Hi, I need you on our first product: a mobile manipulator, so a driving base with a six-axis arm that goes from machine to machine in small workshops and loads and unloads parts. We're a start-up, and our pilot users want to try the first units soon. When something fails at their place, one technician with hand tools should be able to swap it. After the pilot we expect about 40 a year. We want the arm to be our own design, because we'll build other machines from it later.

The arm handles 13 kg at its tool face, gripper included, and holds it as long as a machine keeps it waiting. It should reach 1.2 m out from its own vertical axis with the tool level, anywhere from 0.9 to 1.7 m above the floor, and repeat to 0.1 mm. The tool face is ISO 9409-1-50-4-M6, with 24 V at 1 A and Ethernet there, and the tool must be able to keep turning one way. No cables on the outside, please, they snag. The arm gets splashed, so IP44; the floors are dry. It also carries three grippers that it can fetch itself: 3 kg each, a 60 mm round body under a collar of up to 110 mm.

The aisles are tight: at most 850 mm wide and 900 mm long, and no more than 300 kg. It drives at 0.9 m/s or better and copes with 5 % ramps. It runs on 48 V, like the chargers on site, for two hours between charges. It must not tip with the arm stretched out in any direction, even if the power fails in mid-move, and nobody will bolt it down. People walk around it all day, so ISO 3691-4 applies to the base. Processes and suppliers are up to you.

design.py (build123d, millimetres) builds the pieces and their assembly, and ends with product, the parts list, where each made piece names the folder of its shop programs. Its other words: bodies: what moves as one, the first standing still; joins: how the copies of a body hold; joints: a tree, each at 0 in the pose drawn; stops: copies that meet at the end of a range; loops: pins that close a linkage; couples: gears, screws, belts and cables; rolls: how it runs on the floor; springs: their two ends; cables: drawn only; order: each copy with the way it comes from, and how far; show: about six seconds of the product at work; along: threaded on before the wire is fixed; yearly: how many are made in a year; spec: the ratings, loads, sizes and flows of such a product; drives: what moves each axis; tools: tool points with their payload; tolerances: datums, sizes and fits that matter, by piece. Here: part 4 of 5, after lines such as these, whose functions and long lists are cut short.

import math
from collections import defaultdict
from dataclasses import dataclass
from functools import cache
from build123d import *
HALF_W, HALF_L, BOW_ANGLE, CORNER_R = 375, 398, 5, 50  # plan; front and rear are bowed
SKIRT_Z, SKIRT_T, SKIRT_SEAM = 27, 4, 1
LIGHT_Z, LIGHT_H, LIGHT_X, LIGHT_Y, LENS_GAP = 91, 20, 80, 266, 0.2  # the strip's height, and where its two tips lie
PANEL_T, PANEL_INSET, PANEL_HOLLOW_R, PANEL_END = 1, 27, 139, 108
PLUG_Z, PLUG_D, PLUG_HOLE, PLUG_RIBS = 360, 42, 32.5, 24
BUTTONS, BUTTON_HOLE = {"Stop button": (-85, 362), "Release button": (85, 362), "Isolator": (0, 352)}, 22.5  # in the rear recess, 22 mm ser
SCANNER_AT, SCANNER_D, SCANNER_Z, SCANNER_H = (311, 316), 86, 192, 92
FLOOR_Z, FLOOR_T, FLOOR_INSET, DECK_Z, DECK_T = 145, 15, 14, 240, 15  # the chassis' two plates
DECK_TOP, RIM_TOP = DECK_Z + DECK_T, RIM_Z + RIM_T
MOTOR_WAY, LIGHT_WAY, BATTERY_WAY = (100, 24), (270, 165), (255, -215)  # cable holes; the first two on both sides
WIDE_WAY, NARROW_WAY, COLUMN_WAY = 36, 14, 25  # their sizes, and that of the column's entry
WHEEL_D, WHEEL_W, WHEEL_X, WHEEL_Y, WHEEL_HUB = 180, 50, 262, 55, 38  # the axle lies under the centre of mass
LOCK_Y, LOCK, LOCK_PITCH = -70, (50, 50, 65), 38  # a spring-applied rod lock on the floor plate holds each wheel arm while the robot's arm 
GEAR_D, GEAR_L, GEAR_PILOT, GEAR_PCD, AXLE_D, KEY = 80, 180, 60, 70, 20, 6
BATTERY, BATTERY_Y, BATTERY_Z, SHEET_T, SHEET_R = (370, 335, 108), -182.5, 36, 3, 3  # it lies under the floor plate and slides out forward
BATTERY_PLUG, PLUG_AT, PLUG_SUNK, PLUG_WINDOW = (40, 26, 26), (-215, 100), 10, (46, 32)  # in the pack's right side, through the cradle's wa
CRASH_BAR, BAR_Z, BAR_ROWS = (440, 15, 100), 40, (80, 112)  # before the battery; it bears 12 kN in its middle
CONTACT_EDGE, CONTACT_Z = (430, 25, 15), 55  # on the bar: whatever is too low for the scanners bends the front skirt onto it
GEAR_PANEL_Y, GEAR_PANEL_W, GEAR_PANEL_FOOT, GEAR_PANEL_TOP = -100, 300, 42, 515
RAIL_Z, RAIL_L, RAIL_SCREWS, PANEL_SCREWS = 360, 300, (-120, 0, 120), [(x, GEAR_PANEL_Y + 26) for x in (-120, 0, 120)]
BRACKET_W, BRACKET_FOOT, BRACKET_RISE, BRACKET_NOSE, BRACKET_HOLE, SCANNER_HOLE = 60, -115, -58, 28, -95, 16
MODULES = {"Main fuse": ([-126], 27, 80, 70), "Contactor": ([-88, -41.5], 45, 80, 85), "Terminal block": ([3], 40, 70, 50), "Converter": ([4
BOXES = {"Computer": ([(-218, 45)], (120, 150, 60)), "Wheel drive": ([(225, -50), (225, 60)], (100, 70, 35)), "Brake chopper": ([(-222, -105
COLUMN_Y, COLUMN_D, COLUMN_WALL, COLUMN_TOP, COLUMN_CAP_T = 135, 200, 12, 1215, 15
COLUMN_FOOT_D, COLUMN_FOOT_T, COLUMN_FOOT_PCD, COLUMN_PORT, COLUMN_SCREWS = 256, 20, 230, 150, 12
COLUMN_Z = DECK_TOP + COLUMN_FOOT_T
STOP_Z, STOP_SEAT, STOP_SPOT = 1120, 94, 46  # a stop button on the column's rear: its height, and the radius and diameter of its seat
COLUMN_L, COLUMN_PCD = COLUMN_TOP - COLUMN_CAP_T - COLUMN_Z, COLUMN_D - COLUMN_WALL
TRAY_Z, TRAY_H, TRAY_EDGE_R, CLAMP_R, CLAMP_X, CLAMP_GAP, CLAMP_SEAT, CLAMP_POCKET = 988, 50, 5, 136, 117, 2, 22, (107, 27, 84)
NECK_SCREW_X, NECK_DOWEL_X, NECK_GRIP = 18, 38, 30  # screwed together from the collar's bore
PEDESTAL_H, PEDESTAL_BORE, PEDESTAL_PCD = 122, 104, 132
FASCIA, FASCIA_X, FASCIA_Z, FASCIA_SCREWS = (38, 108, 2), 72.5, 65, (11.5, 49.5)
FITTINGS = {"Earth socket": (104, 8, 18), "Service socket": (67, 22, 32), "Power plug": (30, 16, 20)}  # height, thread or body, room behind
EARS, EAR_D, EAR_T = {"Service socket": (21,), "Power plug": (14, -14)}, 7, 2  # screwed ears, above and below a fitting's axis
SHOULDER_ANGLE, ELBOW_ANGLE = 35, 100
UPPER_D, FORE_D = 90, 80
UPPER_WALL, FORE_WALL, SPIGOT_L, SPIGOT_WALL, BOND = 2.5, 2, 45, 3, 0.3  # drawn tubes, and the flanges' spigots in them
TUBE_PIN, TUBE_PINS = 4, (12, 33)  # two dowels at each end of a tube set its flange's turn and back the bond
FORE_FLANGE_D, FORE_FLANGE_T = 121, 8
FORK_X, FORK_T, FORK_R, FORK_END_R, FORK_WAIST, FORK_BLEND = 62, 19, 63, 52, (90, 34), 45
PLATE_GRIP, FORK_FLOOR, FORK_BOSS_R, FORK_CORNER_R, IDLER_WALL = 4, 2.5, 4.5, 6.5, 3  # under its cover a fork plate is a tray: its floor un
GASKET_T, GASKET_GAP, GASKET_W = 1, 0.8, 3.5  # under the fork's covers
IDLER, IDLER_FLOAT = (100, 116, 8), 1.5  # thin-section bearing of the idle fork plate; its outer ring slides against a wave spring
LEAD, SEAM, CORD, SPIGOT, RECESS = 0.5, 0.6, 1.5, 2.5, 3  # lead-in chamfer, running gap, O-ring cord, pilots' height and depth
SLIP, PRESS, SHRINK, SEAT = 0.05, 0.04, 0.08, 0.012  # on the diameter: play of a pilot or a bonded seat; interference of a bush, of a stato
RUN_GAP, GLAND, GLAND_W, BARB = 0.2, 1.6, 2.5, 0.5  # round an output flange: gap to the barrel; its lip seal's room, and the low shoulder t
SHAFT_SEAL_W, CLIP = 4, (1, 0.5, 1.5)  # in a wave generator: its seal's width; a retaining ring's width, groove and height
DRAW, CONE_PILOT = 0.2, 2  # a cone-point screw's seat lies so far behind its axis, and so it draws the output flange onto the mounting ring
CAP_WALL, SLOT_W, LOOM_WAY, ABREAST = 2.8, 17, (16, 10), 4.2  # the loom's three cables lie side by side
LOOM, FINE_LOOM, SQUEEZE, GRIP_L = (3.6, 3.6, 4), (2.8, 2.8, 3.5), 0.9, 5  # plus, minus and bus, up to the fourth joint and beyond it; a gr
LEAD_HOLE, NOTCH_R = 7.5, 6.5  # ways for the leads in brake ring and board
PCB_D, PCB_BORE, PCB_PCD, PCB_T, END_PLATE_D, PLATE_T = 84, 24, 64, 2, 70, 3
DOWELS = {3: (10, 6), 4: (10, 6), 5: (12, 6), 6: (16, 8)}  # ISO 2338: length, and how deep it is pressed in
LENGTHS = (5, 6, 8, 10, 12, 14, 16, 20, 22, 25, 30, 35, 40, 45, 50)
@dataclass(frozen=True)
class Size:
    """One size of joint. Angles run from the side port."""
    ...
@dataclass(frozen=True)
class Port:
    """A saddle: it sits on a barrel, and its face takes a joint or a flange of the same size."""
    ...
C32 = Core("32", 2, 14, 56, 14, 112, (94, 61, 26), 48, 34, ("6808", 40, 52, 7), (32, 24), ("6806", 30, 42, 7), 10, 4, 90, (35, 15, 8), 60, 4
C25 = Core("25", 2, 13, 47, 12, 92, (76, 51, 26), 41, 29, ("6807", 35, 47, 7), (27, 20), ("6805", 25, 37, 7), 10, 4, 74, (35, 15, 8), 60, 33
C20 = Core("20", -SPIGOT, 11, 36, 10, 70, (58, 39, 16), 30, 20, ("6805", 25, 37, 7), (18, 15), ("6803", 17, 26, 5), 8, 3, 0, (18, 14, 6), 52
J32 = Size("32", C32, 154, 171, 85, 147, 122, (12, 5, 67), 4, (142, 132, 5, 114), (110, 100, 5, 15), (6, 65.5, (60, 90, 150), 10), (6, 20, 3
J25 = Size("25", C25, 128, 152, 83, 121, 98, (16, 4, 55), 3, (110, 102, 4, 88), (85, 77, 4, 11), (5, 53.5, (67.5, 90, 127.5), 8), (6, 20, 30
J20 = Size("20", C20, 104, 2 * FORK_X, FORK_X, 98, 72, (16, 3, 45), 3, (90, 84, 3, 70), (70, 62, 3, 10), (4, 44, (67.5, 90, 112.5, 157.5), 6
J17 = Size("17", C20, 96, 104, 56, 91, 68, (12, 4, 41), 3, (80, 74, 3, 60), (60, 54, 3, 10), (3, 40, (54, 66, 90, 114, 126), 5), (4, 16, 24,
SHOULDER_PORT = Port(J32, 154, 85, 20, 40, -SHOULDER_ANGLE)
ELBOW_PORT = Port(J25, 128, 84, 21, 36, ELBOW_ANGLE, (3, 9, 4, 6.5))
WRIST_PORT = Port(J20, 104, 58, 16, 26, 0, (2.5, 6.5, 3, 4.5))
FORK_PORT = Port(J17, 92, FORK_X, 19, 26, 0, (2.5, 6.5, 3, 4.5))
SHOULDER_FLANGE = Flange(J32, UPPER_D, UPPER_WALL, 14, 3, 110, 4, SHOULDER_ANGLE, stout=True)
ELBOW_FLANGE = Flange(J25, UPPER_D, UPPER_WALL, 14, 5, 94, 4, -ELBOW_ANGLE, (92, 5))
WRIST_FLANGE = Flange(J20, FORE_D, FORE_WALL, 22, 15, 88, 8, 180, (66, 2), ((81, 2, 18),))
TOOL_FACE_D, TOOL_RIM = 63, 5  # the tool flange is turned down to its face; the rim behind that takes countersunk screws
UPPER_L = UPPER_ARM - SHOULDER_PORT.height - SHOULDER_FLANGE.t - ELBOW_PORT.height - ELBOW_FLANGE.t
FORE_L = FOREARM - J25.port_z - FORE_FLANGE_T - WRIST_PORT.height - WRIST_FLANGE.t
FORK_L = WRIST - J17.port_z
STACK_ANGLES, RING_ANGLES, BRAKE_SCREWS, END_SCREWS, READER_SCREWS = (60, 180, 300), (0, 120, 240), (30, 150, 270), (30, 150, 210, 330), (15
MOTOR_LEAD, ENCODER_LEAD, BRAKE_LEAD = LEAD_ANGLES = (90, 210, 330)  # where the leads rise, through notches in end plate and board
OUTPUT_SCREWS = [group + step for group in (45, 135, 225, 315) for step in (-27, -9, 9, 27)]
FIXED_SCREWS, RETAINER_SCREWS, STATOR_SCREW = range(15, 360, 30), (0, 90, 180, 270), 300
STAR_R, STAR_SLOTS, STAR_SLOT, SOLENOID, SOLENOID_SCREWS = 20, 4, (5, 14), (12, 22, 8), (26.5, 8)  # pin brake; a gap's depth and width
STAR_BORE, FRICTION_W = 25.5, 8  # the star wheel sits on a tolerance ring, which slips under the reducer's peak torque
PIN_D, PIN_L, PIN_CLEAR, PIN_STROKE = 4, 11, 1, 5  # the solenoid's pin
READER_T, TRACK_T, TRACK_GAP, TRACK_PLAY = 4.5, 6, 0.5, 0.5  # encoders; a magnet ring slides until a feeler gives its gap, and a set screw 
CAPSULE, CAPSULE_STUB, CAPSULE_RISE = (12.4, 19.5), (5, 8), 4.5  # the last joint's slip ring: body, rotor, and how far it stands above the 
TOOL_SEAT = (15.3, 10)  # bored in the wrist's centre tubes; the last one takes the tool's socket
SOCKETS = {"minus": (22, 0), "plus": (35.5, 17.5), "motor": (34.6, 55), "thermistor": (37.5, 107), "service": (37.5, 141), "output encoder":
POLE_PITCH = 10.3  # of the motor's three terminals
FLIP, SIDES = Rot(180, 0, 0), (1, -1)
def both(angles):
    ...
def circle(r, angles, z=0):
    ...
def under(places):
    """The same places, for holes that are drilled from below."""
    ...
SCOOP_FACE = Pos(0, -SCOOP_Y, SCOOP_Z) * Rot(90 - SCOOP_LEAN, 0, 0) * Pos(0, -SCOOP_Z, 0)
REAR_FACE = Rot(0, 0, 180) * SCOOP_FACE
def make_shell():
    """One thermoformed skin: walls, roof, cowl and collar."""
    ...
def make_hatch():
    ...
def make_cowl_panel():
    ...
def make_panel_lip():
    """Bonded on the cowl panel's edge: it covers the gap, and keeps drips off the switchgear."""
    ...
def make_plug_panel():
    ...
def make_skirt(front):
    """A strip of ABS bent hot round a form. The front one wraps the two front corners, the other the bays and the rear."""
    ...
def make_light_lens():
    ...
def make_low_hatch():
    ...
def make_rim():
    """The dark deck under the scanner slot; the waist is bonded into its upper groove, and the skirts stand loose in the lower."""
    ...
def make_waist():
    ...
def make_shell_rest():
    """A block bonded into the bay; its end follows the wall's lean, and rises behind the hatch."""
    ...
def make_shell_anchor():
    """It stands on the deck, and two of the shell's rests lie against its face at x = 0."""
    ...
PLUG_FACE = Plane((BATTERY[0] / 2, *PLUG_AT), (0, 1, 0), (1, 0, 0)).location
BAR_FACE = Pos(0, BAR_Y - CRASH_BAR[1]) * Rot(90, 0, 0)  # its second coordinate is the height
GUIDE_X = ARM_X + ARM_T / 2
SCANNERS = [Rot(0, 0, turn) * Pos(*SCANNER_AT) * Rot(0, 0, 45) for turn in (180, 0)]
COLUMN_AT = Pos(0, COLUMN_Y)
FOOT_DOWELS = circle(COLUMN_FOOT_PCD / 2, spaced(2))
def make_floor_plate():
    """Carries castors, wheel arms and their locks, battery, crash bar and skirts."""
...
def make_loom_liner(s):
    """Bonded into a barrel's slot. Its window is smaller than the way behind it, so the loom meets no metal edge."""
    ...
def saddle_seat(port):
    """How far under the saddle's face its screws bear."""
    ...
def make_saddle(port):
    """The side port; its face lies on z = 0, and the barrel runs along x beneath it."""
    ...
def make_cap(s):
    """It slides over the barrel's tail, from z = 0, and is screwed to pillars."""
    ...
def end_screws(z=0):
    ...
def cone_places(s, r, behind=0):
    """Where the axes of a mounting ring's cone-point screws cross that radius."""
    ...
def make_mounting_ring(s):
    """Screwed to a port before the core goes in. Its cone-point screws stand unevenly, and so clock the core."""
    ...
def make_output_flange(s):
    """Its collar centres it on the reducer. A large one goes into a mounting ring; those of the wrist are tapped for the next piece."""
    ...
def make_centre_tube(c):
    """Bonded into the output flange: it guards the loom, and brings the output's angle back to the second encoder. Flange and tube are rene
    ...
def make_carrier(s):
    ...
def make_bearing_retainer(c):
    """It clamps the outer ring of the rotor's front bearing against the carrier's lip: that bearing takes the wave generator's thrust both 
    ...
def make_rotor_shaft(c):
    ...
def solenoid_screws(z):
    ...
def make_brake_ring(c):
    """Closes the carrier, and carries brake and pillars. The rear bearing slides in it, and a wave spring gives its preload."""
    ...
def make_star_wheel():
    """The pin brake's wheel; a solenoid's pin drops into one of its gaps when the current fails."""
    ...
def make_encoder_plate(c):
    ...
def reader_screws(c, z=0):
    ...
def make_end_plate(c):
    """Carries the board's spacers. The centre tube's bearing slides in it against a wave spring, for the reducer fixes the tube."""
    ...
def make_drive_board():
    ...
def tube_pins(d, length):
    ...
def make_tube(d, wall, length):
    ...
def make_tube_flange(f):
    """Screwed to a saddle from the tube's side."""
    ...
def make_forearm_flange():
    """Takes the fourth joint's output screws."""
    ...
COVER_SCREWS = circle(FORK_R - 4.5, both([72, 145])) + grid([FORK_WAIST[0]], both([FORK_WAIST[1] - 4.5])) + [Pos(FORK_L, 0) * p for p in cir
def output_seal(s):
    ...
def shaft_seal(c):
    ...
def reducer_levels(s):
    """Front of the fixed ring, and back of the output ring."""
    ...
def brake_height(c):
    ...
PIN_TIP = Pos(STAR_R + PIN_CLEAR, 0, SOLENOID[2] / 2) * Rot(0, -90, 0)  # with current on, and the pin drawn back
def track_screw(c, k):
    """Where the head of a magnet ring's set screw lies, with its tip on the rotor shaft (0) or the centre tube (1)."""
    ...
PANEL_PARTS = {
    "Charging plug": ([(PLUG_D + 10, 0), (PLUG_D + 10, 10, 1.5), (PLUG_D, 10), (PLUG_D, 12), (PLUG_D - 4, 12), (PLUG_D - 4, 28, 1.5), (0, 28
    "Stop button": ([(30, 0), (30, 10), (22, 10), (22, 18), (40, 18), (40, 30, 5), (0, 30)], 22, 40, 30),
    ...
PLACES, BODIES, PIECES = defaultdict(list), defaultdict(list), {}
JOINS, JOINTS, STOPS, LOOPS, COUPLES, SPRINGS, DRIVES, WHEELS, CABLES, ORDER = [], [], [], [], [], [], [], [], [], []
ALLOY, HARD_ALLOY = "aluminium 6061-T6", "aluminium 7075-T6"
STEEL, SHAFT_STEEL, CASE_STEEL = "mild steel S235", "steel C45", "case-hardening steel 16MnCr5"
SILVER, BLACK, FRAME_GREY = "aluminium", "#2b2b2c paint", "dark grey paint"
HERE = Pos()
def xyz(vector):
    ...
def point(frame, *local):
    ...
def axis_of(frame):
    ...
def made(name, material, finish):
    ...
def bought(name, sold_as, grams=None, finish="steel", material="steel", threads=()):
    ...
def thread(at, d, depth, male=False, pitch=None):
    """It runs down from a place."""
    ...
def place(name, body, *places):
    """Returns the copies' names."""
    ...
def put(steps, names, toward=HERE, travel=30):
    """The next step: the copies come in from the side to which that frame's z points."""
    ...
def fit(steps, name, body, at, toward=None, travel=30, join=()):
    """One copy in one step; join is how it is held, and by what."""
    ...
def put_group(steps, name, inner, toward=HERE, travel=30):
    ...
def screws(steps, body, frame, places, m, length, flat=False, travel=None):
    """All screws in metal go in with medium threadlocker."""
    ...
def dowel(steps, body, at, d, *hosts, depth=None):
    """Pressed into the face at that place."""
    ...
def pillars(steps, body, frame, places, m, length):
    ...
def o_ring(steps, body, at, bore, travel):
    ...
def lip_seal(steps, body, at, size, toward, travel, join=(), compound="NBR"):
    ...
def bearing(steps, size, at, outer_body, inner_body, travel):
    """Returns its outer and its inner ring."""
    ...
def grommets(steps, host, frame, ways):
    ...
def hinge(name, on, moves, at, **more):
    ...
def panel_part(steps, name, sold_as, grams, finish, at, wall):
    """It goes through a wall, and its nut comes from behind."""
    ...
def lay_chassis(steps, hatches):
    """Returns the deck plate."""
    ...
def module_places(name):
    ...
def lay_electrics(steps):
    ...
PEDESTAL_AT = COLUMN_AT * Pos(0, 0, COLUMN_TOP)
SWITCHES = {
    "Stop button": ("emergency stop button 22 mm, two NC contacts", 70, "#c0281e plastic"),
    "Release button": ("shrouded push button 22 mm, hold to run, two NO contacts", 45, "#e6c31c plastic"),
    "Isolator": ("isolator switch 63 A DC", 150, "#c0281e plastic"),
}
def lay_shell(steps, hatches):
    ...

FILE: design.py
def lay_column(steps, deck):
    """Returns the tube."""
    column, foot, low = [], COLUMN_AT * Pos(0, 0, DECK_TOP), COLUMN_AT * Pos(0, 0, COLUMN_Z)
    tube = fit(column, made("Column", ALLOY, SILVER), "base", low)
    for at in under(COLUMN_DOWELS) + [Pos(0, 0, COLUMN_L) * p for p in COLUMN_DOWELS]:
        dowel(column, "base", low * at, 6, tube)
    fit(column, made("Column foot", ALLOY, SILVER), "base", foot, FLIP)
    screws(column, "base", foot, under(circle(COLUMN_PCD / 2, COLUMN_ANGLES, 6)), 5, 25)
    grommets(column, tube, low, {COLUMN_WAY: [Pos(0, -COLUMN_D / 2, COLUMN_PORT) * Rot(90, 0, 0)]})
    for at in FOOT_DOWELS:
        dowel(steps, "base", foot * at, 6, deck)
    put_group(steps, "column", column)
    screws(steps, "base", foot, circle(COLUMN_FOOT_PCD / 2, EIGHT, COLUMN_FOOT_T), 10, 35)
    return tube


def lay_tray(steps, tube):
    at, group, paint = COLUMN_AT * Pos(0, 0, TRAY_Z), [], "#666c70 paint"
    shelf = fit(group, made("Tray", ALLOY, paint), "base", at)
    for p in NECK_DOWELS:
        dowel(group, "base", at * p, 6, shelf)
    fit(group, made("Tray collar", ALLOY, paint), "base", at, Rot(-90, 0, 0), join=("clamp", tube))
    screws(group, "base", at, [p * Pos(0, 0, NECK_GRIP) for p in NECK_SCREWS], 10, 50, travel=130)
    put_group(steps, "tray", group, Rot(90, 0, 0), 110)
    fit(steps, made("Tray clamp", ALLOY, paint), "base", at, Rot(-90, 0, 0), 110, ("clamp", tube))
    screws(steps, "base", at, [Pos(k * CLAMP_X, -CLAMP_SEAT, TRAY_H / 2) * Rot(90, 0, 0) for k in SIDES], 10, 40, travel=130)


def lay_base(steps):
    """Returns the pedestal."""
    hatches, head, fascia = [], [], []
    deck = lay_chassis(steps, hatches)
    lay_electrics(steps)
    tube = lay_column(steps, deck)
    lay_shell(steps, hatches)
    lay_tray(steps, tube)
    nut_r = PANEL_PARTS["Stop button"][3] / 2  # the nut's rim bears on the tube's bore
    panel_part(steps, "Stop button", *SWITCHES["Stop button"], COLUMN_AT * Pos(0, 0, COLUMN_Z) * STOP_FACE, STOP_SEAT - math.sqrt((COLUMN_BORE / 2) ** 2 - nut_r**2))

    cap, panel = PEDESTAL_AT * Pos(0, 0, -COLUMN_CAP_T), PEDESTAL_AT * FASCIA_FACE
    pedestal = fit(head, made("Pedestal", ALLOY, SILVER), "base", PEDESTAL_AT)
    dowel(head, "base", PEDESTAL_AT * PEDESTAL_DOWEL * FLIP, 5, pedestal)
    fit(head, made("Column cap", ALLOY, SILVER), "base", cap, FLIP)
    screws(head, "base", cap, under(circle(PEDESTAL_PCD / 2, EIGHT, -5)), 6, 30)
    put_group(steps, "column head", head)
    screws(steps, "base", cap, circle(COLUMN_PCD / 2, COLUMN_ANGLES, COLUMN_CAP_T - 5.5), 5, 20)
    fit(fascia, made("Fascia", ALLOY, SILVER), "base", panel)
    fronts = {name: panel * Pos(0, z, FASCIA[2]) for name, (z, _, _) in FITTINGS.items()}
    panel_part(fascia, "Earth socket", "earth socket 4 mm", 8, "steel", fronts["Earth socket"], FASCIA[2])
    panel_part(fascia, "Service socket", "panel socket for Ethernet, 22 mm", 30, "steel", fronts["Service socket"], FASCIA[2])
    put_group(steps, "fascia", fascia, panel)
    screws(steps, "base", panel * Pos(0, 0, FASCIA[2]), FASCIA_HOLES, 3, 8)
    fit(steps, bought("Power plug", "round flange connector 16, 48 V 10 A", 35, "#55585a plastic", "PA6"), "base", fronts["Power plug"])
    screws(steps, "base", panel * Pos(0, 0, FASCIA[2] + EAR_T), EAR_HOLES, 3, 10)
    for hatch in hatches:
        put_group(steps, *hatch)
    return pedestal

# ---------------------------------------------------------------- arm
@dataclass(frozen=True)
class Joint:
    number: int
    size: Size
    at: Location
    port: Port
    housing: str  # the bodies that carry its barrel and its output
    output: str
    rating: tuple  # ratio, rated and peak torque, degrees a second
    range: tuple = ()
    loom: tuple = ()  # the cables in its centre tube
    loom_turn: float = 0  # of their row, which leaves the tube as it lies in the link at its output

    def face(self, turn=0):
        """The face of its side port."""
        return self.at * port_face(self.size, self.port.height, turn)

    def level(self, z):
        return self.at * Pos(0, 0, z)


def behind(face, port):
    """The frame of the joint whose port has that face."""
    return face * port_face(port.size, port.height).inverse()


AXIS_1 = Joint(1, J32, PEDESTAL_AT * Pos(0, 0, PEDESTAL_H), SHOULDER_PORT, "shoulder", "base", (161, 281, 484, 90), (-360, 360), LOOM, -90)
AXIS_2 = Joint(2, J32, AXIS_1.face() * Rot(0, 0, -SHOULDER_ANGLE), SHOULDER_PORT, "upper arm", "shoulder", (161, 281, 484, 90), (SHOULDER_ANGLE - 360, SHOULDER_ANGLE + 360), LOOM, SHOULDER_ANGLE - 180)
AXIS_3 = Joint(3, J25, behind(AXIS_2.face() * Pos(0, 0, SHOULDER_FLANGE.t + UPPER_L + ELBOW_FLANGE.t) * FLIP, ELBOW_PORT), ELBOW_PORT, "upper arm", "elbow", (101, 140, 229, 148), (ELBOW_ANGLE - 360, ELBOW_ANGLE + 360), LOOM, 180 - ELBOW_ANGLE)
AXIS_4 = Joint(4, J25, behind(AXIS_3.at * Rot(0, 0, -ELBOW_ANGLE), ELBOW_PORT), ELBOW_PORT, "elbow", "forearm", (51, 72, 127, 250), (-360, 360), FINE_LOOM)
AXIS_5 = Joint(5, J20, behind(AXIS_4.level(-FORE_FLANGE_T - FORE_L - WRIST_FLANGE.t) * Rot(0, 0, 180), WRIST_PORT), WRIST_PORT, "forearm", "fork", (81, 64, 120, 237), (-105, 105), FINE_LOOM)  # as far as the last joint clears the forearm
DRIVEN_PLATE, IDLE_PLATE = AXIS_5.at * Rot(0, 180, 0), AXIS_5.level(2 * FORK_X) * Rot(0, 0, 180)
AXIS_6 = Joint(6, J17, behind(DRIVEN_PLATE * Pos(FORK_L, 0) * Rot(0, 0, 180), FORK_PORT), FORK_PORT, "fork", "tool", (121, 51, 70, 248))
AXES = (AXIS_1, AXIS_2, AXIS_3, AXIS_4, AXIS_5, AXIS_6)
# At 75 % through the reducer the motors' rated torques give the six axes 361, 361, 157, 79, 73 and 63 N m.
# The wheel springs would let the base lean toward the arm, so the wheel locks are shut whenever the arm is out.
MOTORS = {"32": (470, 1500, 2500, 1010, 215), "25": (326, 1500, 2500, 680, 135), "20": (251, 2000, 3200, 230, 80), "17": (219, 3000, 5000, 230, 80)}  # watts; rated and top speed; grams of stator and rotor
BRAKES = {"32": 2.5, "25": 2.5, "20": 1.2, "17": 0.55}  # N m at the rotor, where a friction brake or a star wheel slips
REDUCERS = {"32": (1750, 720, 420), "25": (920, 380, 230), "20": (450, 150, 110), "17": (340, 120, 80)}  # grams of its three parts


def longest(most):
    return max(length for length in LENGTHS if length <= most)


def lay_grip(steps, j, body, at, hole, host):
    """Slit, so that it closes round the loom."""
    name = "Loom grip" + f" {hole:.0f}" * (hole != PCB_BORE) + " fine" * (j.loom is FINE_LOOM)
    sold_as = f"slit EPDM cable grip for a hole of {hole:g} and cables of " + ", ".join(f"{d:g}" for d in j.loom)
    fit(steps, bought(name, sold_as, round(hole / 8), "black rubber", "rubber"), body, at, travel=GRIP_L + 5, join=("press", host))


def lay_core(j):
    """Motor, reducer, brake and encoders as one cartridge. Returns its steps and its output flange."""
    s, c, at, back = j.size, j.size.core, j.at, j.at * FLIP
    rotor, steps, spindle, output = f"rotor {j.number}", [], [], []
    (watts, rpm, top_rpm, stator_g, rotor_g), (ratio, rated, peak, speed) = MOTORS[s.name], j.rating
    motor, reducer = f"frameless torque motor {c.stator[0]} x {c.stator[2]}, 48 V {watts} W at {rpm} rpm, top speed {top_rpm}, with thermistor", f"hollow strain wave reducer size {s.name}, {s.fixed[0]} outside, with crossed-roller bearing"

    carrier = fit(steps, made(f"Carrier {s.name}", ALLOY, SILVER), j.housing, at)
    dowel(steps, j.housing, at * s.tie_dowel[1], s.tie_dowel[0], carrier)
    front = bearing(steps, c.bearing, j.level(c.bearing_z[0]), j.housing, rotor, 65)
    fit(steps, made(f"Bearing retainer {c.name}", ALLOY, SILVER), j.housing, j.level(c.bearing_z[1]), travel=60)
    screws(steps, j.housing, at, circle(c.retainer_r, RETAINER_SCREWS, c.shoulder_z), 3, 8, flat=True)
    stator = fit(steps, bought(f"Stator {s.name}", motor, stator_g, "copper"), j.housing, at, travel=50, join=("press", carrier))  # shrunk in
    length, head = c.set_screw
    fit(steps, bought(f"Set screw M4x{length}", f"ISO4026 M4x{length}"), j.housing, at * head, travel=length + 2)
    shaft = fit(spindle, made(f"Rotor shaft {c.name}", SHAFT_STEEL, "blackened steel"), rotor, at)
    magnets = fit(spindle, bought(f"Rotor {s.name}", motor, rotor_g), rotor, at, travel=85, join=("glue", shaft))
    rear = bearing(spindle, c.bearing, j.level(c.cup_z - RECESS), j.housing, rotor, 50)
    put_group(steps, f"spindle {j.number}", spindle, at, 100)
    _, _, bearing_d, width = c.bearing
    fit(steps, bought(f"Wave spring {c.name}", f"wave spring washer for a bearing of {bearing_d}, strip 0.3, free height 2, 60 N", 1, material="spring steel"), j.housing, j.level(c.cup_z - RECESS + width), travel=50)
    ring = fit(steps, made(f"Brake ring {c.name}", ALLOY, SILVER), j.housing, at, travel=50)
    fit(steps, bought(f"Lead sleeve {c.name}", f"insulating sleeve {LEAD_HOLE} x {c.ring_t + RECESS}", 0.2, "white plastic", "PA6"), j.housing, at * circle(c.lead_r, [MOTOR_LEAD], c.cup_z - RECESS)[0], travel=15, join=("glue", ring))
    screws(steps, j.housing, at, circle(c.wall_r, RING_ANGLES, c.ring_z), c.ring_m, c.ring_t + 6)

    (_, fixed_pcd, fixed_m, _), (_, output_pcd, output_m, _), front_z = s.fixed, s.output, reducer_levels(s)[0]
    holes = [thread(p, output_m, 2.5 * output_m) for p in under(circle(output_pcd / 2, OUTPUT_SCREWS, c.flange_z))]
    parts = zip(("Flexspline", "Circular spline", "Wave generator"), REDUCERS[s.name], (j.housing, j.output, rotor), ((), holes, ()))
    gearing = [place(bought(f"{name} {s.name}", reducer, grams, threads=threads), body, at)[0] for name, grams, body, threads in parts]
    put(steps, gearing, back, 50)
    screws(steps, j.housing, at, under(circle(fixed_pcd / 2, FIXED_SCREWS, front_z)), fixed_m, s.fixed_screw)
    clip = bought(f"Retaining ring {c.name}", f"external snap ring for a shaft of {c.bearing[1] - 2}, {CLIP[0]} thick", 1, material="spring steel")
    PIECES[clip]["flexible"] = True
    fit(steps, clip, rotor, j.level(c.generator_z[1] - CLIP[0] + SLIP), back, 20, ("snap", shaft))
    lip_seal(steps, rotor, j.level(c.generator_z[0] + SHAFT_SEAL_W) * FLIP, shaft_seal(c), back, 20, ("press", gearing[2]), "FKM")
    flange = fit(output, made(f"Output flange {s.name}", HARD_ALLOY if s.mount else ALLOY, SILVER), j.output, at)
    tube = fit(output, made(f"Centre tube {c.name}", CASE_STEEL if c is C20 else SHAFT_STEEL, "blackened steel"), j.output, at, join=("glue", flange))
    if not s.mount:
        lip_seal(output, j.output, j.level(s.gland_z - GLAND_W / 2), output_seal(s), at, c.end_z + 10)
    if j.loom:
        lay_grip(output, j, j.output, j.level(c.face_z) * Rot(0, 0, j.loom_turn) * Rot(0, 180, 0), TOOL_SEAT[0] if c is C20 else c.tube[1], tube)
    put_group(steps, f"output {j.number}", output, back, c.end_z + 10)
    seat = c.face_z + output_m + 1
    screws(steps, j.output, at, under(circle(output_pcd / 2, OUTPUT_SCREWS, seat)), output_m, longest(c.flange_z - seat + 2 * output_m))

    if c.brake_d:
        brake = f"spring-applied brake {c.brake_d} x {brake_height(c)}, {BRAKES[c.name]} N m, 48 V 11 W, with release screws"
        hub = place(bought(f"Brake disc {c.name}", brake, c.brake_d), rotor, at)
        put(steps, hub + place(bought(f"Brake {c.name}", brake, round(0.075 * c.brake_d**2), "blackened steel"), j.housing, at), at, 70)
        screws(steps, j.housing, at, circle(c.brake_d / 2 - 4, BRAKE_SCREWS, c.ring_z + brake_height(c)), 3, brake_height(c) + 5)
    else:
        sold_as = f"tolerance ring {c.bearing[1] - 1} x {STAR_BORE} x {FRICTION_W}, slips at {BRAKES[s.name]} N m"
        friction = fit(steps, bought(f"Friction ring {s.name}", sold_as, 1, material="spring steel"), rotor, j.level(c.hub_z[0]), travel=55, join=("press", shaft))
        fit(steps, made("Star wheel", SHAFT_STEEL, "blackened steel"), rotor, at, travel=55, join=("press", friction))
        seat, pin, solenoid = j.level(c.ring_z) * Rot(0, 0, BRAKE_LEAD), f"brake pin {j.number}", "locking solenoid 48 V 3 W, pin 4, stroke 5, sprung out"
        lock = place(bought("Solenoid", solenoid, 15), j.housing, seat) + place(bought("Solenoid pin", solenoid, 1), pin, seat * PIN_TIP)
        put(steps, lock, at, 50)
        JOINTS.append({"name": pin, "type": "slide", "on": j.housing, "moves": pin, "at": point(seat * PIN_TIP, 0, 0, 0), "axis": axis_of(seat * PIN_TIP), "range": [0, PIN_STROKE], "holds_by": lock})  # drawn with current on
        screws(steps, j.housing, at, solenoid_screws(c.ring_z + SOLENOID[2]), 2.5, SOLENOID[2] + 4)

    reader = bought(f"Encoder {c.name}", f"absolute magnetic encoder board {c.encoder_d}, 20 bit, 5 V", 14, "green plastic", "FR4", [thread(p, 2.5, READER_T) for p in reader_screws(c)])
    for k, (track, body, z) in enumerate((("Motor track", rotor, c.ring_z), ("Output track", j.output, c.plate_z[0] + PLATE_T))):
        plate, level, head = [], j.level(c.plate_z[k]), track_screw(c, k)
        wall = c.encoder_d / 2 - 5 - head.position.X  # outside the screw's head
        pillars(steps, j.housing, at, circle(c.wall_r, STACK_ANGLES, z), c.ring_m, c.pillars[k])
        fit(steps, bought(f"{track} {c.name}", f"encoder magnet ring {c.encoder_d - 10} on its {('rotor', 'tube')[k]} hub", 45, threads=[thread(head * Pos(0, 0, wall), 3, wall + 5)]), body, at, travel=45)
        fit(steps, bought("Set screw M3x5", "ISO4026 M3x5"), body, at * head, travel=15)
        fit(plate, made(f"Encoder plate {c.name}", ALLOY, SILVER), j.housing, level)
        fit(plate, reader, j.housing, level, back, 10)
        screws(plate, j.housing, level, reader_screws(c, PLATE_T), 2.5, 6)
        put_group(steps, f"encoder {j.number}{'ab'[k]}", plate, at, 40)
    if c.brake_d:
        screws(steps, j.housing, at, circle(c.wall_r, STACK_ANGLES, c.end_z), c.ring_m, 10)
    tail = bearing(steps, c.tube_bearing, j.level(c.end_z), j.housing, j.output, 15)
    _, _, bearing_d, width = c.tube_bearing
    fit(steps, bought(f"Tube spring {c.name}", f"wave spring washer for a bearing of {bearing_d}, strip 0.3, free height 3.5, 30 N", 1, material="spring steel"), j.housing, j.level(c.end_z + width), travel=15)
    fit(steps, made(f"End plate {c.name}", ALLOY, SILVER), j.housing, j.level(c.end_z), travel=15)
    screws(steps, j.housing, at, circle(PCB_PCD / 2, STACK_ANGLES, c.end_z + c.end_t), 3, 14 if c.brake_d else 16)
    pillars(steps, j.housing, at, circle(PCB_PCD / 2, RING_ANGLES, c.end_z + c.end_t), 3, c.pillars[2])

    JOINS.extend([*pair, "press"] for pair in ((front[0], carrier), (front[1], shaft), (rear[1], shaft), (tail[1], tube)))
    name, turned = f"axis {j.number}", j.number <= 2  # the first two joints turn their barrels about their outputs
    hinge(name, *((j.output, j.housing) if turned else (j.housing, j.output)), at, **({"range": list(j.range)} if j.range else {}))
    hinge(rotor, j.housing, rotor, at)
    COUPLES.append({"follows": rotor, "drive": name, "ratio": -ratio if turned else ratio, "between": [gearing[2], gearing[1]], "unit": True})
    DRIVES.append({"joint": name, "by": [stator, magnets], "rated": rated, "peak": peak, "speed": speed, "brake": True})
    return steps, flange


def lay_tool_supply(steps, j, board):
    """The last joint turns without end, so 24 V and the bus reach the tool's socket through a slip ring in its centre tube."""
    c, sold_as = j.size.core, "capsule slip ring 12.4, 8 ways, 2 A, for 100 Mbit Ethernet"
    top, tube = j.level(c.board_z + CAPSULE_RISE), f"Centre tube {c.name}-2"
    bush = fit(steps, bought("Rotor bush", "EPDM bush 5 x 15 x 6", 1, "black rubber", "rubber"), j.output, top, travel=40, join=("press", tube))
    grip = fit(steps, bought("Capsule grip", "EPDM grommet for a hole of 24, bore 12", 2, "black rubber", "rubber"), j.housing, j.level(c.board_z + PCB_T), travel=25, join=("press", board))
    halves = [place(bought(name, sold_as, grams, "#161616 plastic", "PC"), body, top)[0] for name, grams, body in (("Slip ring", 6, j.housing), ("Slip ring rotor", 1, j.output))]
    put(steps, halves, top, 35)
    JOINS.extend([half, rubber, "press"] for half, rubber in zip(halves, (grip, bush)))
    fit(steps, bought("Tool socket", f"tool socket, 8 poles, 24 V 1 A and Ethernet, with a knurled shank for a bore of {TOOL_SEAT[0]}", 8, "steel", "brass"), j.output, j.level(-SPIGOT) * FLIP, travel=15, join=("press", tube))


def lay_mounted(steps, j, core):
    """The ring is screwed to the port; the core goes into it, and its cone-point screws are driven from the side."""
    # They draw the flange home with 50 kN on size 32 and 30 kN on size 25: it lifts at 1400 and 650 N m of tilt, and slips at 1000 and 470 N m of torque.
    s, ring = j.size, []
    (_, m, r), t, (cone_m, length, _, _) = s.bolts, s.mount[1], s.cones
    fit(ring, made(f"Mounting ring {s.name}", ALLOY, SILVER), j.output, j.at)
    lip_seal(ring, j.output, j.level(s.gland_z - GLAND_W / 2), output_seal(s), j.at, t)
    put_group(steps, f"mounting ring {j.number}", ring, j.at, 10)
    screws(steps, j.output, j.at, circle(r, s.bolt_angles, t), m, longest(t + s.bite))
    put_group(steps, f"core {j.number}", core, j.at, t + 5)
    shank = length - 3 * cone_m / 8
    name = bought(f"Cone screw M{cone_m}x{length}", f"cone-point set screw ISO 4027 M{cone_m} x {length}, 45H", round(0.004 * cone_m**2 * length, 1), "blackened steel", threads=[thread(HERE, cone_m, shank, True)])
    for at in cone_places(s, (s.mount[0] - SLIP) / 2 + DRAW + shank):
        fit(steps, name, j.output, j.at * at, travel=length + 5)


def lay_joint(steps, j):
    """A large joint is fixed to what lies before it, before its barrel goes on. Returns the barrel."""
    # Saddles and flanges are laid in flange sealant, which is not drawn
    s, c, port, housing = j.size, j.size.core, j.port, []
    (core, flange), r, (tie_m, tie_r, tie_angles, grip) = lay_core(j), s.bolts[2], s.ties
    if s.mount:
        lay_mounted(steps, j, core)
    else:
        put_group(steps, f"core {j.number}", core)
        dowel(steps, j.output, j.at * under(circle(r, [90]))[0], s.dowel, flange)
    barrel = fit(housing, made(f"Barrel {s.name}", ALLOY, SILVER), j.housing, j.at)
    fit(housing, made(f"Loom liner {s.name}", "PA12", "white plastic"), j.housing, j.at, j.face(), join=("glue", barrel))
    for turn in barrel_turns(s):
        dowel(housing, j.housing, j.at * port_face(s, s.spot(s.saddle_dowel[0], s.dowel), turn) * saddle_dowel(s), s.dowel, barrel)
        saddle = fit(housing, made(f"Saddle {s.name}", ALLOY, SILVER), j.housing, j.face(turn), travel=port.height)
        screws(housing, j.housing, j.face(turn) * Pos(0, 0, -saddle_seat(port)), saddle_screws(s), *s.saddle[:2])
        dowel(housing, j.housing, j.face(turn) * circle(r, [90 + port.clock])[0], s.dowel, saddle)
    if s is not J20:
        o_ring(housing, j.housing, j.level(s.length + 3), s.tail[0] - 2, 15)
    put_group(steps, f"housing {j.number}", housing, j.at, c.board_z + 10)
    screws(steps, j.housing, j.at, circle(tie_r, both(tie_angles), c.shoulder_z + grip), tie_m, longest(grip + 1.7 * tie_m))
    board = fit(steps, made("Drive board", "FR4", "green plastic"), j.housing, j.level(c.board_z), travel=20)
    screws(steps, j.housing, j.at, circle(PCB_PCD / 2, RING_ANGLES, c.board_z + PCB_T), 3, 6)
    if j is AXIS_6:
        lay_tool_supply(steps, j, board)
    else:
        lay_grip(steps, j, j.housing, j.level(c.board_z + PCB_T) * Rot(0, 0, j.loom_turn), PCB_BORE, board)
    if s.cap:
        end, (*_, screw_r, angles, pillar) = s.length + s.tail[1], s.cap
        pillars(steps, j.housing, j.at, circle(screw_r, angles, end), 3, pillar)
        fit(steps, made(f"Cap {s.name}", "PA12", BLACK), j.housing, j.level(s.length), travel=70)
        screws(steps, j.housing, j.at, circle(screw_r, angles, end + pillar + 5), 3, 10)
    return barrel


def lay_tube(steps, body, names, near, far, t, d, length, angle):
    """Two flanges bonded and pinned into a tube. Returns the first."""
    at = near * Rot(0, 0, angle) * Pos(0, 0, t)
    first = fit(steps, made(names[0], ALLOY, SILVER), body, near)
    tube = fit(steps, made(names[1], ALLOY, SILVER), body, at, travel=SPIGOT_L + 5, join=("glue", first))
    last = fit(steps, made(names[2], ALLOY, SILVER), body, far, near, SPIGOT_L + 5, ("glue", tube))
    for pin, flange in zip(tube_pins(d, length), (first, first, last, last)):
        dowel(steps, body, at * pin, TUBE_PIN, tube, flange, depth=DOWELS[TUBE_PIN][0] + 0.1)
    return first


def ring_of_screws(steps, body, at, s, grip):
    """Through a plate into a joint's face."""
    screws(steps, body, at, circle(s.bolts[2], s.bolt_angles, grip), s.bolts[1], longest(grip + s.bite))


def flange_screws(steps, body, face, flange, clock=0):
    """They are brought in beside the tube, half from each side."""
    s = flange.size
    for k in SIDES:
        half = [p for p in circle(s.bolts[2], [a + clock for a in s.bolt_angles], flange.grip) if k * p.position.Y > 0]
        screws(steps, body, face, half, s.bolts[1], flange.grip + s.bite)
        steps[-1] = {"put": steps[-1]["put"], "path": [xyz(Plane(face).z_dir * 40), xyz(Plane(face).y_dir * 150 * k)]}


def lay_arm(steps, pedestal):
    upper, fore, fifth, sixth = [], [], [], []
    dowel(steps, "base", AXIS_1.at * circle(J32.bolts[2], [90])[0], J32.dowel, pedestal)
    lay_joint(steps, AXIS_1)
    lay_joint(steps, AXIS_2)
    ends = [j.face() * Rot(0, 0, j.port.clock) for j in (AXIS_2, AXIS_3)]
    lay_tube(upper, "upper arm", ("Shoulder flange", "Upper tube", "Elbow flange"), *ends, SHOULDER_FLANGE.t, UPPER_D, UPPER_L, SHOULDER_FLANGE.pins)
    put_group(steps, "upper tube", upper, ends[0])
    flange_screws(steps, "upper arm", AXIS_2.face(), SHOULDER_FLANGE, SHOULDER_PORT.clock)

    flange = lay_tube(fore, "forearm", ("Forearm flange", "Forearm tube", "Wrist flange"), AXIS_4.at * FLIP, AXIS_5.face(), FORE_FLANGE_T, FORE_D, FORE_L, 0)
    dowel(fore, "forearm", AXIS_4.at * circle(J25.bolts[2], [90])[0], J25.dowel, flange)
    lay_joint(fore, AXIS_4)
    lay_joint(fore, AXIS_3)
    put_group(steps, "elbow and forearm", fore, ends[0])
    flange_screws(steps, "upper arm", AXIS_3.face(), ELBOW_FLANGE, ELBOW_PORT.clock)

    barrel = lay_joint(fifth, AXIS_5)
    put_group(steps, "fifth joint", fifth, AXIS_5.face() * FLIP)
    flange_screws(steps, "forearm", AXIS_5.face(), WRIST_FLANGE)
    lay_joint(sixth, AXIS_6)
    fit(sixth, made("End cover", "PA12", "#c4c5c8 paint"), "fork", AXIS_6.level(J17.length), travel=70)
    for at in end_screws(J17.length):
        screws(sixth, "fork", AXIS_6.at, [at], 3, 10, flat=True)
    fit(sixth, made("Driven plate", ALLOY, SILVER), "fork", DRIVEN_PLATE)
    ring_of_screws(sixth, "fork", AXIS_6.face(), J17, PLATE_GRIP)
    put_group(steps, "sixth joint", sixth, DRIVEN_PLATE, 160)
    ring_of_screws(steps, "fork", DRIVEN_PLATE, J20, PLATE_GRIP)
    _, inner = bearing(steps, ("thin", *IDLER), IDLE_PLATE, "fork", "forearm", 50)
    fit(steps, bought("Idler spring", f"wave spring washer for a bearing of {IDLER[1]}, strip 0.5, free height 4, 150 N", 3, material="spring steel"), "fork", IDLE_PLATE * Pos(0, 0, IDLER[2]), travel=50)
    fit(steps, made("Idle plate", ALLOY, SILVER), "fork", IDLE_PLATE, travel=50)
    JOINS.append([inner, barrel, "press"])
    ring_of_screws(steps, "fork", AXIS_6.face(180), J17, PLATE_GRIP)
    for plate in (DRIVEN_PLATE, IDLE_PLATE):
        fit(steps, made("Fork gasket", "rubber", "black rubber"), "fork", plate * Pos(0, 0, FORK_T), travel=40)
        fit(steps, made("Fork cover", "PA12", BLACK), "fork", plate * Pos(0, 0, FORK_T + GASKET_GAP), travel=40)
        screws(steps, "fork", plate * Pos(0, 0, FORK_T + GASKET_GAP + 3), COVER_SCREWS, 3, 8)
    fit(steps, made("Tool flange", ALLOY, SILVER), "tool", AXIS_6.at * FLIP)
    screws(steps, "tool", AXIS_6.at * FLIP, circle(J17.bolts[2], J17.bolt_angles, TOOL_RIM), J17.bolts[1], 12, flat=True)


lay_arm(ORDER, lay_base(ORDER))


# ================================================================ cables
RED, BLUE, GREEN, SHEATH, ORANGE, EARTH = "#b3261e rubber", "#1f3f8f rubber", "#2f8f4e rubber", "black rubber", "#e07818 rubber", "#b5c42a rubber"
BEND, LUG_APART = 3.15, 4  # bend radius in diameters; between the two wires on a supply terminal


def cable(d, finish, corners):
    """It runs straight from corner to corner, and round each. A corner is a point on the base, or (body, point)."""
    bodies = [c[0] if isinstance(c[0], str) else "base" for c in corners]
    points = [Vector(c[1] if isinstance(c[0], str) else c) for c in corners]
    legs = [b - a for a, b in zip(points, points[1:])]
    room = [leg.length / (1 if k in (0, len(legs) - 1) else 2) for k, leg in enumerate(legs)]
    through = [(bodies[0], points[0], legs[0])]
    for k, (a, b) in enumerate(zip(legs, legs[1:])):
        cut = min(BEND * d * math.tan(math.radians(a.get_angle(b)) / 2), room[k], room[k + 1])
        through += [(bodies[k + 1], points[k + 1] - a.normalized() * cut, a), (bodies[k + 1], points[k + 1] + b.normalized() * cut, b)]
    through.append((bodies[-1], points[-1], legs[-1]))
    apart = [stop for stop, after in zip(through, through[1:] + [None]) if not after or (after[1] - stop[1]).length > 0.05]
    CABLES.append({"d": d, "finish": finish, "through": [[body, xyz(at), xyz(way.normalized())] for body, at, way in apart]})


def about(j, r, angle, across, z):
    """A corner on a joint's housing, set off along the tangent."""
    return j.housing, point(j.at * Rot(0, 0, angle), r, across, z)


def from_board(j, d, socket, across, r, angle, offset):
    """Up out of a socket, and over to another place."""
    z = j.size.core.board_z + PCB_T + 3
    return [about(j, *SOCKETS[socket], across, z), about(j, *SOCKETS[socket], across, z + BEND * d), about(j, r, angle, offset, z + BEND * d)]


def pole(strand, bus, across):
    """Where a strand ends on the board. Strands: -1 plus, 0 minus, 1 the bus, which arrives "in" and leaves "out"."""
    return (f"bus {bus}", 0) if strand > 0 else ("plus" if strand else "minus", across)


def by_tube(j, strand, bus):
    """From the board through the grip in it, and down the centre tube to the grip in its mouth."""
    c, offset = j.size.core, strand * ABREAST
    mouth = point(j.at * Rot(0, 0, j.loom_turn), 0, offset, c.face_z + GRIP_L)
    return from_board(j, j.loom[strand + 1], *pole(strand, bus, -LUG_APART / 2), 0, j.loom_turn, offset) + [about(j, 0, j.loom_turn, offset, c.board_z - 2 * GRIP_L), (j.output, mouth)]


def by_port(j, d, strand, bus):
    """From the board through the barrel's wall to under the saddle."""
    s, offset, (r, angle, reach) = j.size, strand * ABREAST, j.size.loom
    outside = max(r, PCB_D / 2 + 3)
    way = from_board(j, d, *pole(strand, bus, LUG_APART / 2), outside, angle, offset)
    if outside > r:
        way += [about(j, outside, angle, offset, s.core.board_z - 4), about(j, r, angle, offset, s.core.board_z - 20)]
    return way + [about(j, r, angle, offset, s.port_z + reach)] * (angle != 0) + [about(j, r, 0, offset, s.port_z)]


def wire_joint(j):
    """The leads of motor, thermistor, encoders and brake rise beside the stack."""
    c = j.size.core
    riser, clear = (max(c.lead_r, 39), c.ring_z + brake_height(c)) if c.brake_d else (34.4, c.ring_z)
    for k, finish in zip((-1, 0, 1), (RED, SHEATH, BLUE)):
        stem = [about(j, riser, MOTOR_LEAD, 2 * k, clear + 11), about(j, c.lead_r, MOTOR_LEAD, 2 * k, clear + 3)] * (riser > c.lead_r)
        d = 2 if c.brake_d else 1.6
        cable(d, finish, from_board(j, d, "motor", k * POLE_PITCH, riser, MOTOR_LEAD, 2 * k) + stem + [about(j, c.lead_r, MOTOR_LEAD, 2 * k, c.stack_z + c.stator[2] + 7)])
    stem = [about(j, riser + 0.4, MOTOR_LEAD, 3.6, clear + 11), *(about(j, c.lead_r + 1.8, MOTOR_LEAD, 0, z) for z in (clear + 3, c.stack_z + c.stator[2] + 7))]
    cable(1.2, SHEATH, from_board(j, 1.2, "thermistor", 0, riser + 0.4, MOTOR_LEAD, 3.6) + stem)
    for z, socket, offset in zip(c.plate_z, ("motor encoder", "output encoder"), (1.3, -1.3)):
        foot = [about(j, r, ENCODER_LEAD, offset, z - READER_T / 2) for r in (riser, c.encoder_d / 2)]
        cable(2.4, SHEATH, from_board(j, 2.4, socket, 0, riser, ENCODER_LEAD, offset) + foot)
    r, z = (min(riser, c.brake_d / 2 - 3), clear) if c.brake_d else (31, c.ring_z + SOLENOID[2])
    stem = [about(j, riser, BRAKE_LEAD, 0, z + 11), about(j, r, BRAKE_LEAD, 0, z + 3)] * (r < riser)
    cable(2.2, SHEATH, from_board(j, 2.2, "brake", 0, riser, BRAKE_LEAD, 0) + stem + [about(j, r, BRAKE_LEAD, 0, z)])


def terminal(name, side, x=0, depth=30, copy=0):
    """On the top (1) or the underside (-1) of a module on the rail."""
    return point(module_places(name)[copy], x, side * MODULES[name][2] / 2, depth)


def lid(name, x, y, copy=0):
    """On top of a box on the deck."""
    spots, size = BOXES[name]
    return spots[copy][0] + x, spots[copy][1] + y, DECK_TOP + size[2]


def at_height(z, *points):
    return [(p[0], p[1], z) for p in points]


def hop(start, z, *rest):
    """Straight up or down to a height, across, and straight to the end."""
    return [start, *at_height(z, start, *rest), rest[-1]]


def through_window(start, z):
    """From a module's top over to the rear of the gear panel, and down to a height."""
    behind_panel = (max(-95, min(95, start[0])), GEAR_PANEL_Y + 45)
    return [start, *at_height(RAIL_Z + 110, start, behind_panel), *at_height(z, behind_panel)]


def to_box(start, z, end):
    return through_window(start, z) + at_height(z, end) + [end]


def to_rear(start, name, x, z, side):
    """Round the column to a switch in the rear recess."""
    end, before = (point(REAR_FACE, x, z, -PANEL_PARTS[name][2] - more) for more in (0, 30))
    return through_window(start, before[2]) + at_height(before[2], (side * 140, COLUMN_Y - 90), (side * 140, before[1])) + [before, end]


def from_battery(across, up, z, *rest):
    """One of its plug's cables: out to the side, up through both plates to a height, and across."""
    plug = point(PLUG_FACE, across, up, BATTERY_PLUG[2])
    hole = (BATTERY_WAY[0] - up, plug[1])
    return [plug, *at_height(plug[2], hole), *at_height(z, hole, *rest), rest[-1]]

def wire_base():
    low, high, isolator = DECK_TOP + 30, RAIL_Z + 80, BUTTONS["Isolator"][1]
    for finish, corners in (
        (RED, from_battery(-6, 0, low, terminal("Main fuse", -1))),
        (RED, to_rear(terminal("Main fuse", 1), "Isolator", 5, isolator, -1)),
        (RED, to_rear(terminal("Contactor", 1), "Isolator", -5, isolator, 1)),
        (RED, hop(terminal("Contactor", -1), low, terminal("Contactor", -1, copy=1))),
        (RED, hop(terminal("Contactor", 1, -8, copy=1), high, terminal("Terminal block", 1, -13))),
        (SHEATH, from_battery(6, 0, low, terminal("Terminal block", -1))),
    ):
        cable(6.2, finish, corners)
    cable(5, RED, hop(lid("Charging diode", -20, 0), high + 24, terminal("Main fuse", 1, depth=50)))
    for k, finish, end in ((1, RED, lid("Charging diode", 20, 0)), (-1, SHEATH, terminal("Terminal block", 1, 13, 36))):
        back, before = (point(SCOOP_FACE, 7 * k, PLUG_Z, PANEL_T - PANEL_PARTS["Charging plug"][2] - more) for more in (0, 30))
        cable(5, finish, [back, before, *at_height(high, before, end), end])
    back, before = (point(SCOOP_FACE, 0, PLUG_Z + 9, PANEL_T - PANEL_PARTS["Charging plug"][2] - more) for more in (0, 20))
    cable(3, SHEATH, [back, *hop(before, high + 8, terminal("Safety PLC", 1, -15, 95))])
    cable(4, GREEN, from_battery(0, -9, 342, (180, -20), (-150, -20), lid("Computer", 20, -25)))
    end, hole = point(BAR_FACE, CONTACT_EDGE[0] / 2, CONTACT_Z, 7), (BATTERY_WAY[0] - 9, BATTERY_WAY[1])
    beside = (CRASH_BAR[0] / 2 + 12, end[1])
    cable(3, SHEATH, [end, *at_height(CONTACT_Z, beside), *at_height(FLOOR_Z - 20, beside, (beside[0], hole[1] - 45), hole), *hop((*hole, FLOOR_Z), low + 8, terminal("Safety PLC", -1, 15, 95))[1:]])
    cable(3, SHEATH, hop(lid("Inertial sensor", 0, 0), 342, (-180, -150), lid("Computer", 0, -25)))
    cable(3.6, RED, hop(terminal("Contactor", 1, 12, 55), high + 12, terminal("Converter", 1, depth=55)))
    cable(3.6, SHEATH, hop(terminal("Terminal block", -1, 12, 15), low, terminal("Converter", -1, depth=15)))
    cable(3, RED, hop(terminal("Contactor", 1, 12, 70), high + 18, terminal("Terminal block", 1, 5, 38)))
    cable(3, SHEATH, to_box(terminal("Terminal block", 1, 12, 26), 410, lid("Wheel drive", 35, 10, 1)))
    cable(4, SHEATH, to_box(terminal("Converter", 1, depth=75), 420, lid("Wheel drive", 20, -20)))
    cable(4, SHEATH, hop(lid("Wheel drive", 20, 20), 310, lid("Wheel drive", 20, -20, 1)))
    cable(6, ORANGE, to_box(terminal("Terminal block", 1, -13, 14), 390, lid("Brake chopper", 0, 0)))
    cable(5, SHEATH, to_box(terminal("Converter", 1), 375, lid("Computer", 40, -60)))
    cable(4, SHEATH, hop(terminal("Converter", -1, depth=70), low, terminal("Safety PLC", -1, depth=70)))
    cable(4, SHEATH, hop(terminal("Safety PLC", -1, depth=85), low, terminal("Safety radio", -1, depth=85)))
    cable(4, GREEN, to_box(terminal("Safety PLC", 1, -15, 15), 365, lid("Computer", 40, -45)))
    cable(4, GREEN, to_box(terminal("Safety PLC", 1, 15, 15), 365, lid("Wheel drive", 35, -20)))
    cable(4, GREEN, hop(lid("Wheel drive", 35, 20), 310, lid("Wheel drive", 35, -20, 1)))
    front, rear = (point(at, 0, BRACKET_W / 2 + 6, SCANNER_Z + SCANNER_H) for at in SCANNERS)
    cable(5, SHEATH, hop(terminal("Safety PLC", 1, depth=90), high - 10, front))
    cable(5, SHEATH, to_box(terminal("Safety PLC", 1, depth=70), 385, rear))
    front, rear = (point(at, 0, -BRACKET_W / 2 - 6, SCANNER_Z + SCANNER_H) for at in SCANNERS)
    cable(4, GREEN, hop(front, 335, lid("Computer", -40, -25)))
    cable(4, GREEN, hop(rear, 335, (140, COLUMN_Y + 125), (-140, COLUMN_Y + 125), lid("Computer", 20, 50)))
    for n, (k, name) in enumerate(zip(SIDES, ("Stop button", "Release button"))):
        cable(3, SHEATH, hop(terminal("Safety PLC", -1, 10 * k, 50), low - 10, terminal("Contactor", -1, depth=62, copy=n)))
        cable(4, SHEATH, to_rear(terminal("Safety PLC", 1, 10 * k, 45), name, *BUTTONS[name], k))
        cable(7, ORANGE, to_box(terminal("Terminal block", 1, 13 * n, 14), 400, lid("Wheel drive", 0, 0, n)))
        for d, finish, x in ((7, ORANGE, -6), (4.5, GREEN, 6)):
            motor = (k * MOTOR_WAY[0] + x, MOTOR_WAY[1] + 5, WHEEL_D / 2 + math.sqrt((GEAR_D / 2 - 3) ** 2 - (WHEEL_Y - MOTOR_WAY[1] - 5) ** 2))
            cable(d, finish, hop(lid("Wheel drive", -35, 2 * x - 10, 1 - n), 335 + x, motor)[:-1] + [(f"{'right' if k > 0 else 'left'} wheel arm", motor)])
        hole, lock = (k * (LIGHT_WAY[0] - 2), -LIGHT_WAY[1]), (k * GUIDE_X, LOCK_Y - LOCK[1] / 2, FLOOR_Z + FLOOR_T + 45)
        way = through_window(terminal("Safety PLC", 1, 15 * k, 60), 358) + at_height(358, (k * 185, -45), hole)
        cable(3, SHEATH, way + at_height(lock[2], hole, (lock[0], lock[1] - 25)) + [lock])
        for side in SIDES:
            hole, tape = (k * (LIGHT_WAY[0] + 2), side * LIGHT_WAY[1]), (k * (HALF_W - SKIRT_T - 1.7), side * (LIGHT_Y + 12), LIGHT_Z + LIGHT_H / 2 - 5)
            start = lid("Computer", 20 * k, 10 * side - 50)
            cable(3, SHEATH, [start, *at_height(350, start, *[(180, -20)] * (k > 0), hole), *at_height(FLOOR_Z - 12, hole, tape), tape])


def into_column(x, z):
    """From before the cable entry to the column's axis."""
    return at_height(COLUMN_Z + COLUMN_PORT + z, (x, COLUMN_Y - COLUMN_D / 2 - 40), (x, COLUMN_Y))


def wire_arm():
    """Two power wires and the bus, with the two safety channels and the auxiliary supply, pass from board to board.

    Where they twist they are fine single cores and pairs in a braided sleeve, with 5 of slack between the two grips of a centre tube."""
    entry = COLUMN_Z + COLUMN_PORT
    for strand, finish, d, thin in zip((-1, 0, 1), (RED, SHEATH, GREEN), LOOM, FINE_LOOM):
        drive = lid("Wheel drive", 35, 20, 1)
        source = [drive, *at_height(entry, drive, (140, 0))] if strand > 0 else through_window(terminal("Terminal block", 1, 5 * strand + 2, 26), entry)
        cable(d, finish, source + into_column(strand * ABREAST, 0) + by_tube(AXIS_1, strand, "in")[::-1])
        cable(d, finish, by_port(AXIS_1, d, strand, "out") + by_tube(AXIS_2, strand, "in")[::-1])
        cable(d, finish, by_port(AXIS_2, d, strand, "out") + by_port(AXIS_3, d, strand, "in")[::-1])
        cable(d, finish, by_tube(AXIS_3, strand, "out") + by_port(AXIS_4, d, strand, "in")[::-1])
        cable(thin, finish, by_tube(AXIS_4, strand, "out") + by_port(AXIS_5, thin, strand, "in")[::-1])
        under_cover = [("fork", point(DRIVEN_PLATE, x, k * strand * ABREAST, FORK_T + 5)) for x, k in ((0, 1), (FORK_L, 1))]
        cable(thin, finish, by_tube(AXIS_5, strand, "out") + under_cover + by_port(AXIS_6, thin, strand, "in")[::-1])
    for j in AXES:
        wire_joint(j)
    top = C20.board_z + CAPSULE_RISE
    for d, finish, socket, offset in ((2.2, SHEATH, "tool", 1.8), (3, GREEN, "bus out", -1.8)):
        cable(d, finish, from_board(AXIS_6, d, socket, 0, 0, 0, offset) + [about(AXIS_6, 0, 0, offset, top)])
    cable(3.5, SHEATH, [("tool", point(AXIS_6.at, 0, 0, z)) for z in (top - CAPSULE[1] - CAPSULE_STUB[1], TOOL_SEAT[1] - SPIGOT)])
    computer, frame = lid("Computer", 40, -30), (*PANEL_SCREWS[-1], DECK_TOP + SHEET_T + 6)
    for name, d, finish, x, way, source in (
        ("Service socket", 5, GREEN, -24, (0, 6), [computer, *at_height(entry + 6, computer, (-120, -10))]),
        ("Power plug", 5, ORANGE, -32, (0, -6), through_window(terminal("Terminal block", 1, -5, 36), entry - 6)),
        ("Earth socket", 3, EARTH, -16, (5.5, 5.5), [frame, *at_height(entry + 5.5, frame)]),
    ):
        height = COLUMN_TOP + FITTINGS[name][0]
        cable(d, finish, source + into_column(*way) + [(x, COLUMN_Y, height), (PANEL_PARTS[name][2] - FASCIA_X - FASCIA[2], COLUMN_Y, height)])
    button = at_height(STOP_Z, (0, COLUMN_Y + 20), (0, COLUMN_Y + STOP_SEAT - PANEL_PARTS["Stop button"][2]))
    cable(4, SHEATH, through_window(terminal("Safety PLC", 1, -15, 30), entry + 5.5) + into_column(-5.5, 5.5) + button)


wire_base()
wire_arm()


def copies(name, part):
    return [at * part for at in PLACES[name]]


if __name__ == "__main__":
    assembly = Compound(children=[
        *copies("Floor plate", make_floor_plate()),  # Floor plate
        *copies("Deck post", make_deck_post()),  # Deck post
        *copies("Castor pad", make_castor_pad()),  # Castor pad
        *copies("Wheel arm", make_wheel_arm()),  # Wheel arm
        *copies("Pivot block", make_pivot_block()),  # Pivot block
        *copies("Spring guide", make_spring_guide()),  # Spring guide
        *copies("Wheel spring", make_wheel_spring()),  # Wheel spring
        *copies("Battery cradle", make_battery_cradle()),  # Battery cradle
        *copies("Battery strap", make_battery_strap()),  # Battery strap
        *copies("Bar post", make_bar_post()),  # Bar post
        *copies("Crash bar", make_crash_bar()),  # Crash bar
        *copies("Rim", make_rim()),  # Rim
        *copies("Waist", make_waist()),  # Waist
        *copies("Skirt lug", make_skirt_lug()),  # Skirt lug
        *copies("Skirt", make_skirt(front=False)),  # Skirt
        *copies("Light lens", make_light_lens()),  # Light lens
        *copies("Low hatch", make_low_hatch()),  # Low hatch
        *copies("Front skirt", make_skirt(front=True)),  # Front skirt
        *copies("Deck plate", make_deck_plate()),  # Deck plate
        *copies("Scanner bracket", make_scanner_bracket()),  # Scanner bracket
        *copies("Gear panel", make_gear_panel()),  # Gear panel
        *copies("Column", make_column()),  # Column
        *copies("Column foot", make_column_foot()),  # Column foot
        *copies("Shell anchor", make_shell_anchor()),  # Shell anchor
        *copies("Shell", make_shell()),  # Shell
        *copies("Hatch", make_hatch()),  # Hatch
        *copies("Cowl panel", make_cowl_panel()),  # Cowl panel
        *copies("Panel lip", make_panel_lip()),  # Panel lip
        *copies("Shell rest", make_shell_rest()),  # Shell rest
        *copies("Plug panel", make_plug_panel()),  # Plug panel
        *copies("Tray", make_tray()),  # Tray
        *copies("Tray collar", make_tray_collar()),  # Tray collar
        *copies("Tray clamp", make_tray_clamp()),  # Tray clamp
        *copies("Pedestal", make_pedestal()),  # Pedestal
        *copies("Column cap", make_column_cap()),  # Column cap
        *copies("Fascia", make_fascia()),  # Fascia
        *copies("Carrier 32", make_carrier(J32)),  # Carrier 32
        *copies("Bearing retainer 32", make_bearing_retainer(C32)),  # Bearing retainer 32
        *copies("Rotor shaft 32", make_rotor_shaft(C32)),  # Rotor shaft 32
        *copies("Brake ring 32", make_brake_ring(C32)),  # Brake ring 32
        *copies("Output flange 32", make_output_flange(J32)),  # Output flange 32
        *copies("Centre tube 32", make_centre_tube(C32)),  # Centre tube 32
        *copies("Encoder plate 32", make_encoder_plate(C32)),  # Encoder plate 32
        *copies("End plate 32", make_end_plate(C32)),  # End plate 32
        *copies("Mounting ring 32", make_mounting_ring(J32)),  # Mounting ring 32
        *copies("Barrel 32", make_barrel(J32)),  # Barrel 32
        *copies("Loom liner 32", make_loom_liner(J32)),  # Loom liner 32
        *copies("Saddle 32", make_saddle(SHOULDER_PORT)),  # Saddle 32
        *copies("Drive board", make_drive_board()),  # Drive board
        *copies("Cap 32", make_cap(J32)),  # Cap 32
        *copies("Shoulder flange", make_tube_flange(SHOULDER_FLANGE)),  # Shoulder flange
        *copies("Upper tube", make_tube(UPPER_D, UPPER_WALL, UPPER_L)),  # Upper tube
        *copies("Elbow flange", make_tube_flange(ELBOW_FLANGE)),  # Elbow flange
        *copies("Forearm flange", make_forearm_flange()),  # Forearm flange
        *copies("Forearm tube", make_tube(FORE_D, FORE_WALL, FORE_L)),  # Forearm tube
        *copies("Wrist flange", make_tube_flange(WRIST_FLANGE)),  # Wrist flange
        *copies("Carrier 25", make_carrier(J25)),  # Carrier 25
        *copies("Bearing retainer 25", make_bearing_retainer(C25)),  # Bearing retainer 25
        *copies("Rotor shaft 25", make_rotor_shaft(C25)),  # Rotor shaft 25
        *copies("Brake ring 25", make_brake_ring(C25)),  # Brake ring 25
        *copies("Output flange 25", make_output_flange(J25)),  # Output flange 25
        *copies("Centre tube 25", make_centre_tube(C25)),  # Centre tube 25
        *copies("Encoder plate 25", make_encoder_plate(C25)),  # Encoder plate 25
        *copies("End plate 25", make_end_plate(C25)),  # End plate 25
        *copies("Mounting ring 25", make_mounting_ring(J25)),  # Mounting ring 25
        *copies("Barrel 25", make_barrel(J25)),  # Barrel 25
        *copies("Loom liner 25", make_loom_liner(J25)),  # Loom liner 25
        *copies("Saddle 25", make_saddle(ELBOW_PORT)),  # Saddle 25
        *copies("Cap 25", make_cap(J25)),  # Cap 25
        *copies("Carrier 20", make_carrier(J20)),  # Carrier 20
        *copies("Bearing retainer 20", make_bearing_retainer(C20)),  # Bearing retainer 20
        *copies("Rotor shaft 20", make_rotor_shaft(C20)),  # Rotor shaft 20
        *copies("Brake ring 20", make_brake_ring(C20)),  # Brake ring 20
        *copies("Output flange 20", make_output_flange(J20)),  # Output flange 20
        *copies("Centre tube 20", make_centre_tube(C20)),  # Centre tube 20
        *copies("Star wheel", make_star_wheel()),  # Star wheel
        *copies("Encoder plate 20", make_encoder_plate(C20)),  # Encoder plate 20
        *copies("End plate 20", make_end_plate(C20)),  # End plate 20
        *copies("Barrel 20", make_barrel(J20)),  # Barrel 20
        *copies("Loom liner 20", make_loom_liner(J20)),  # Loom liner 20
        *copies("Saddle 20", make_saddle(WRIST_PORT)),  # Saddle 20
        *copies("Carrier 17", make_carrier(J17)),  # Carrier 17
        *copies("Output flange 17", make_output_flange(J17)),  # Output flange 17
        *copies("Barrel 17", make_barrel(J17)),  # Barrel 17
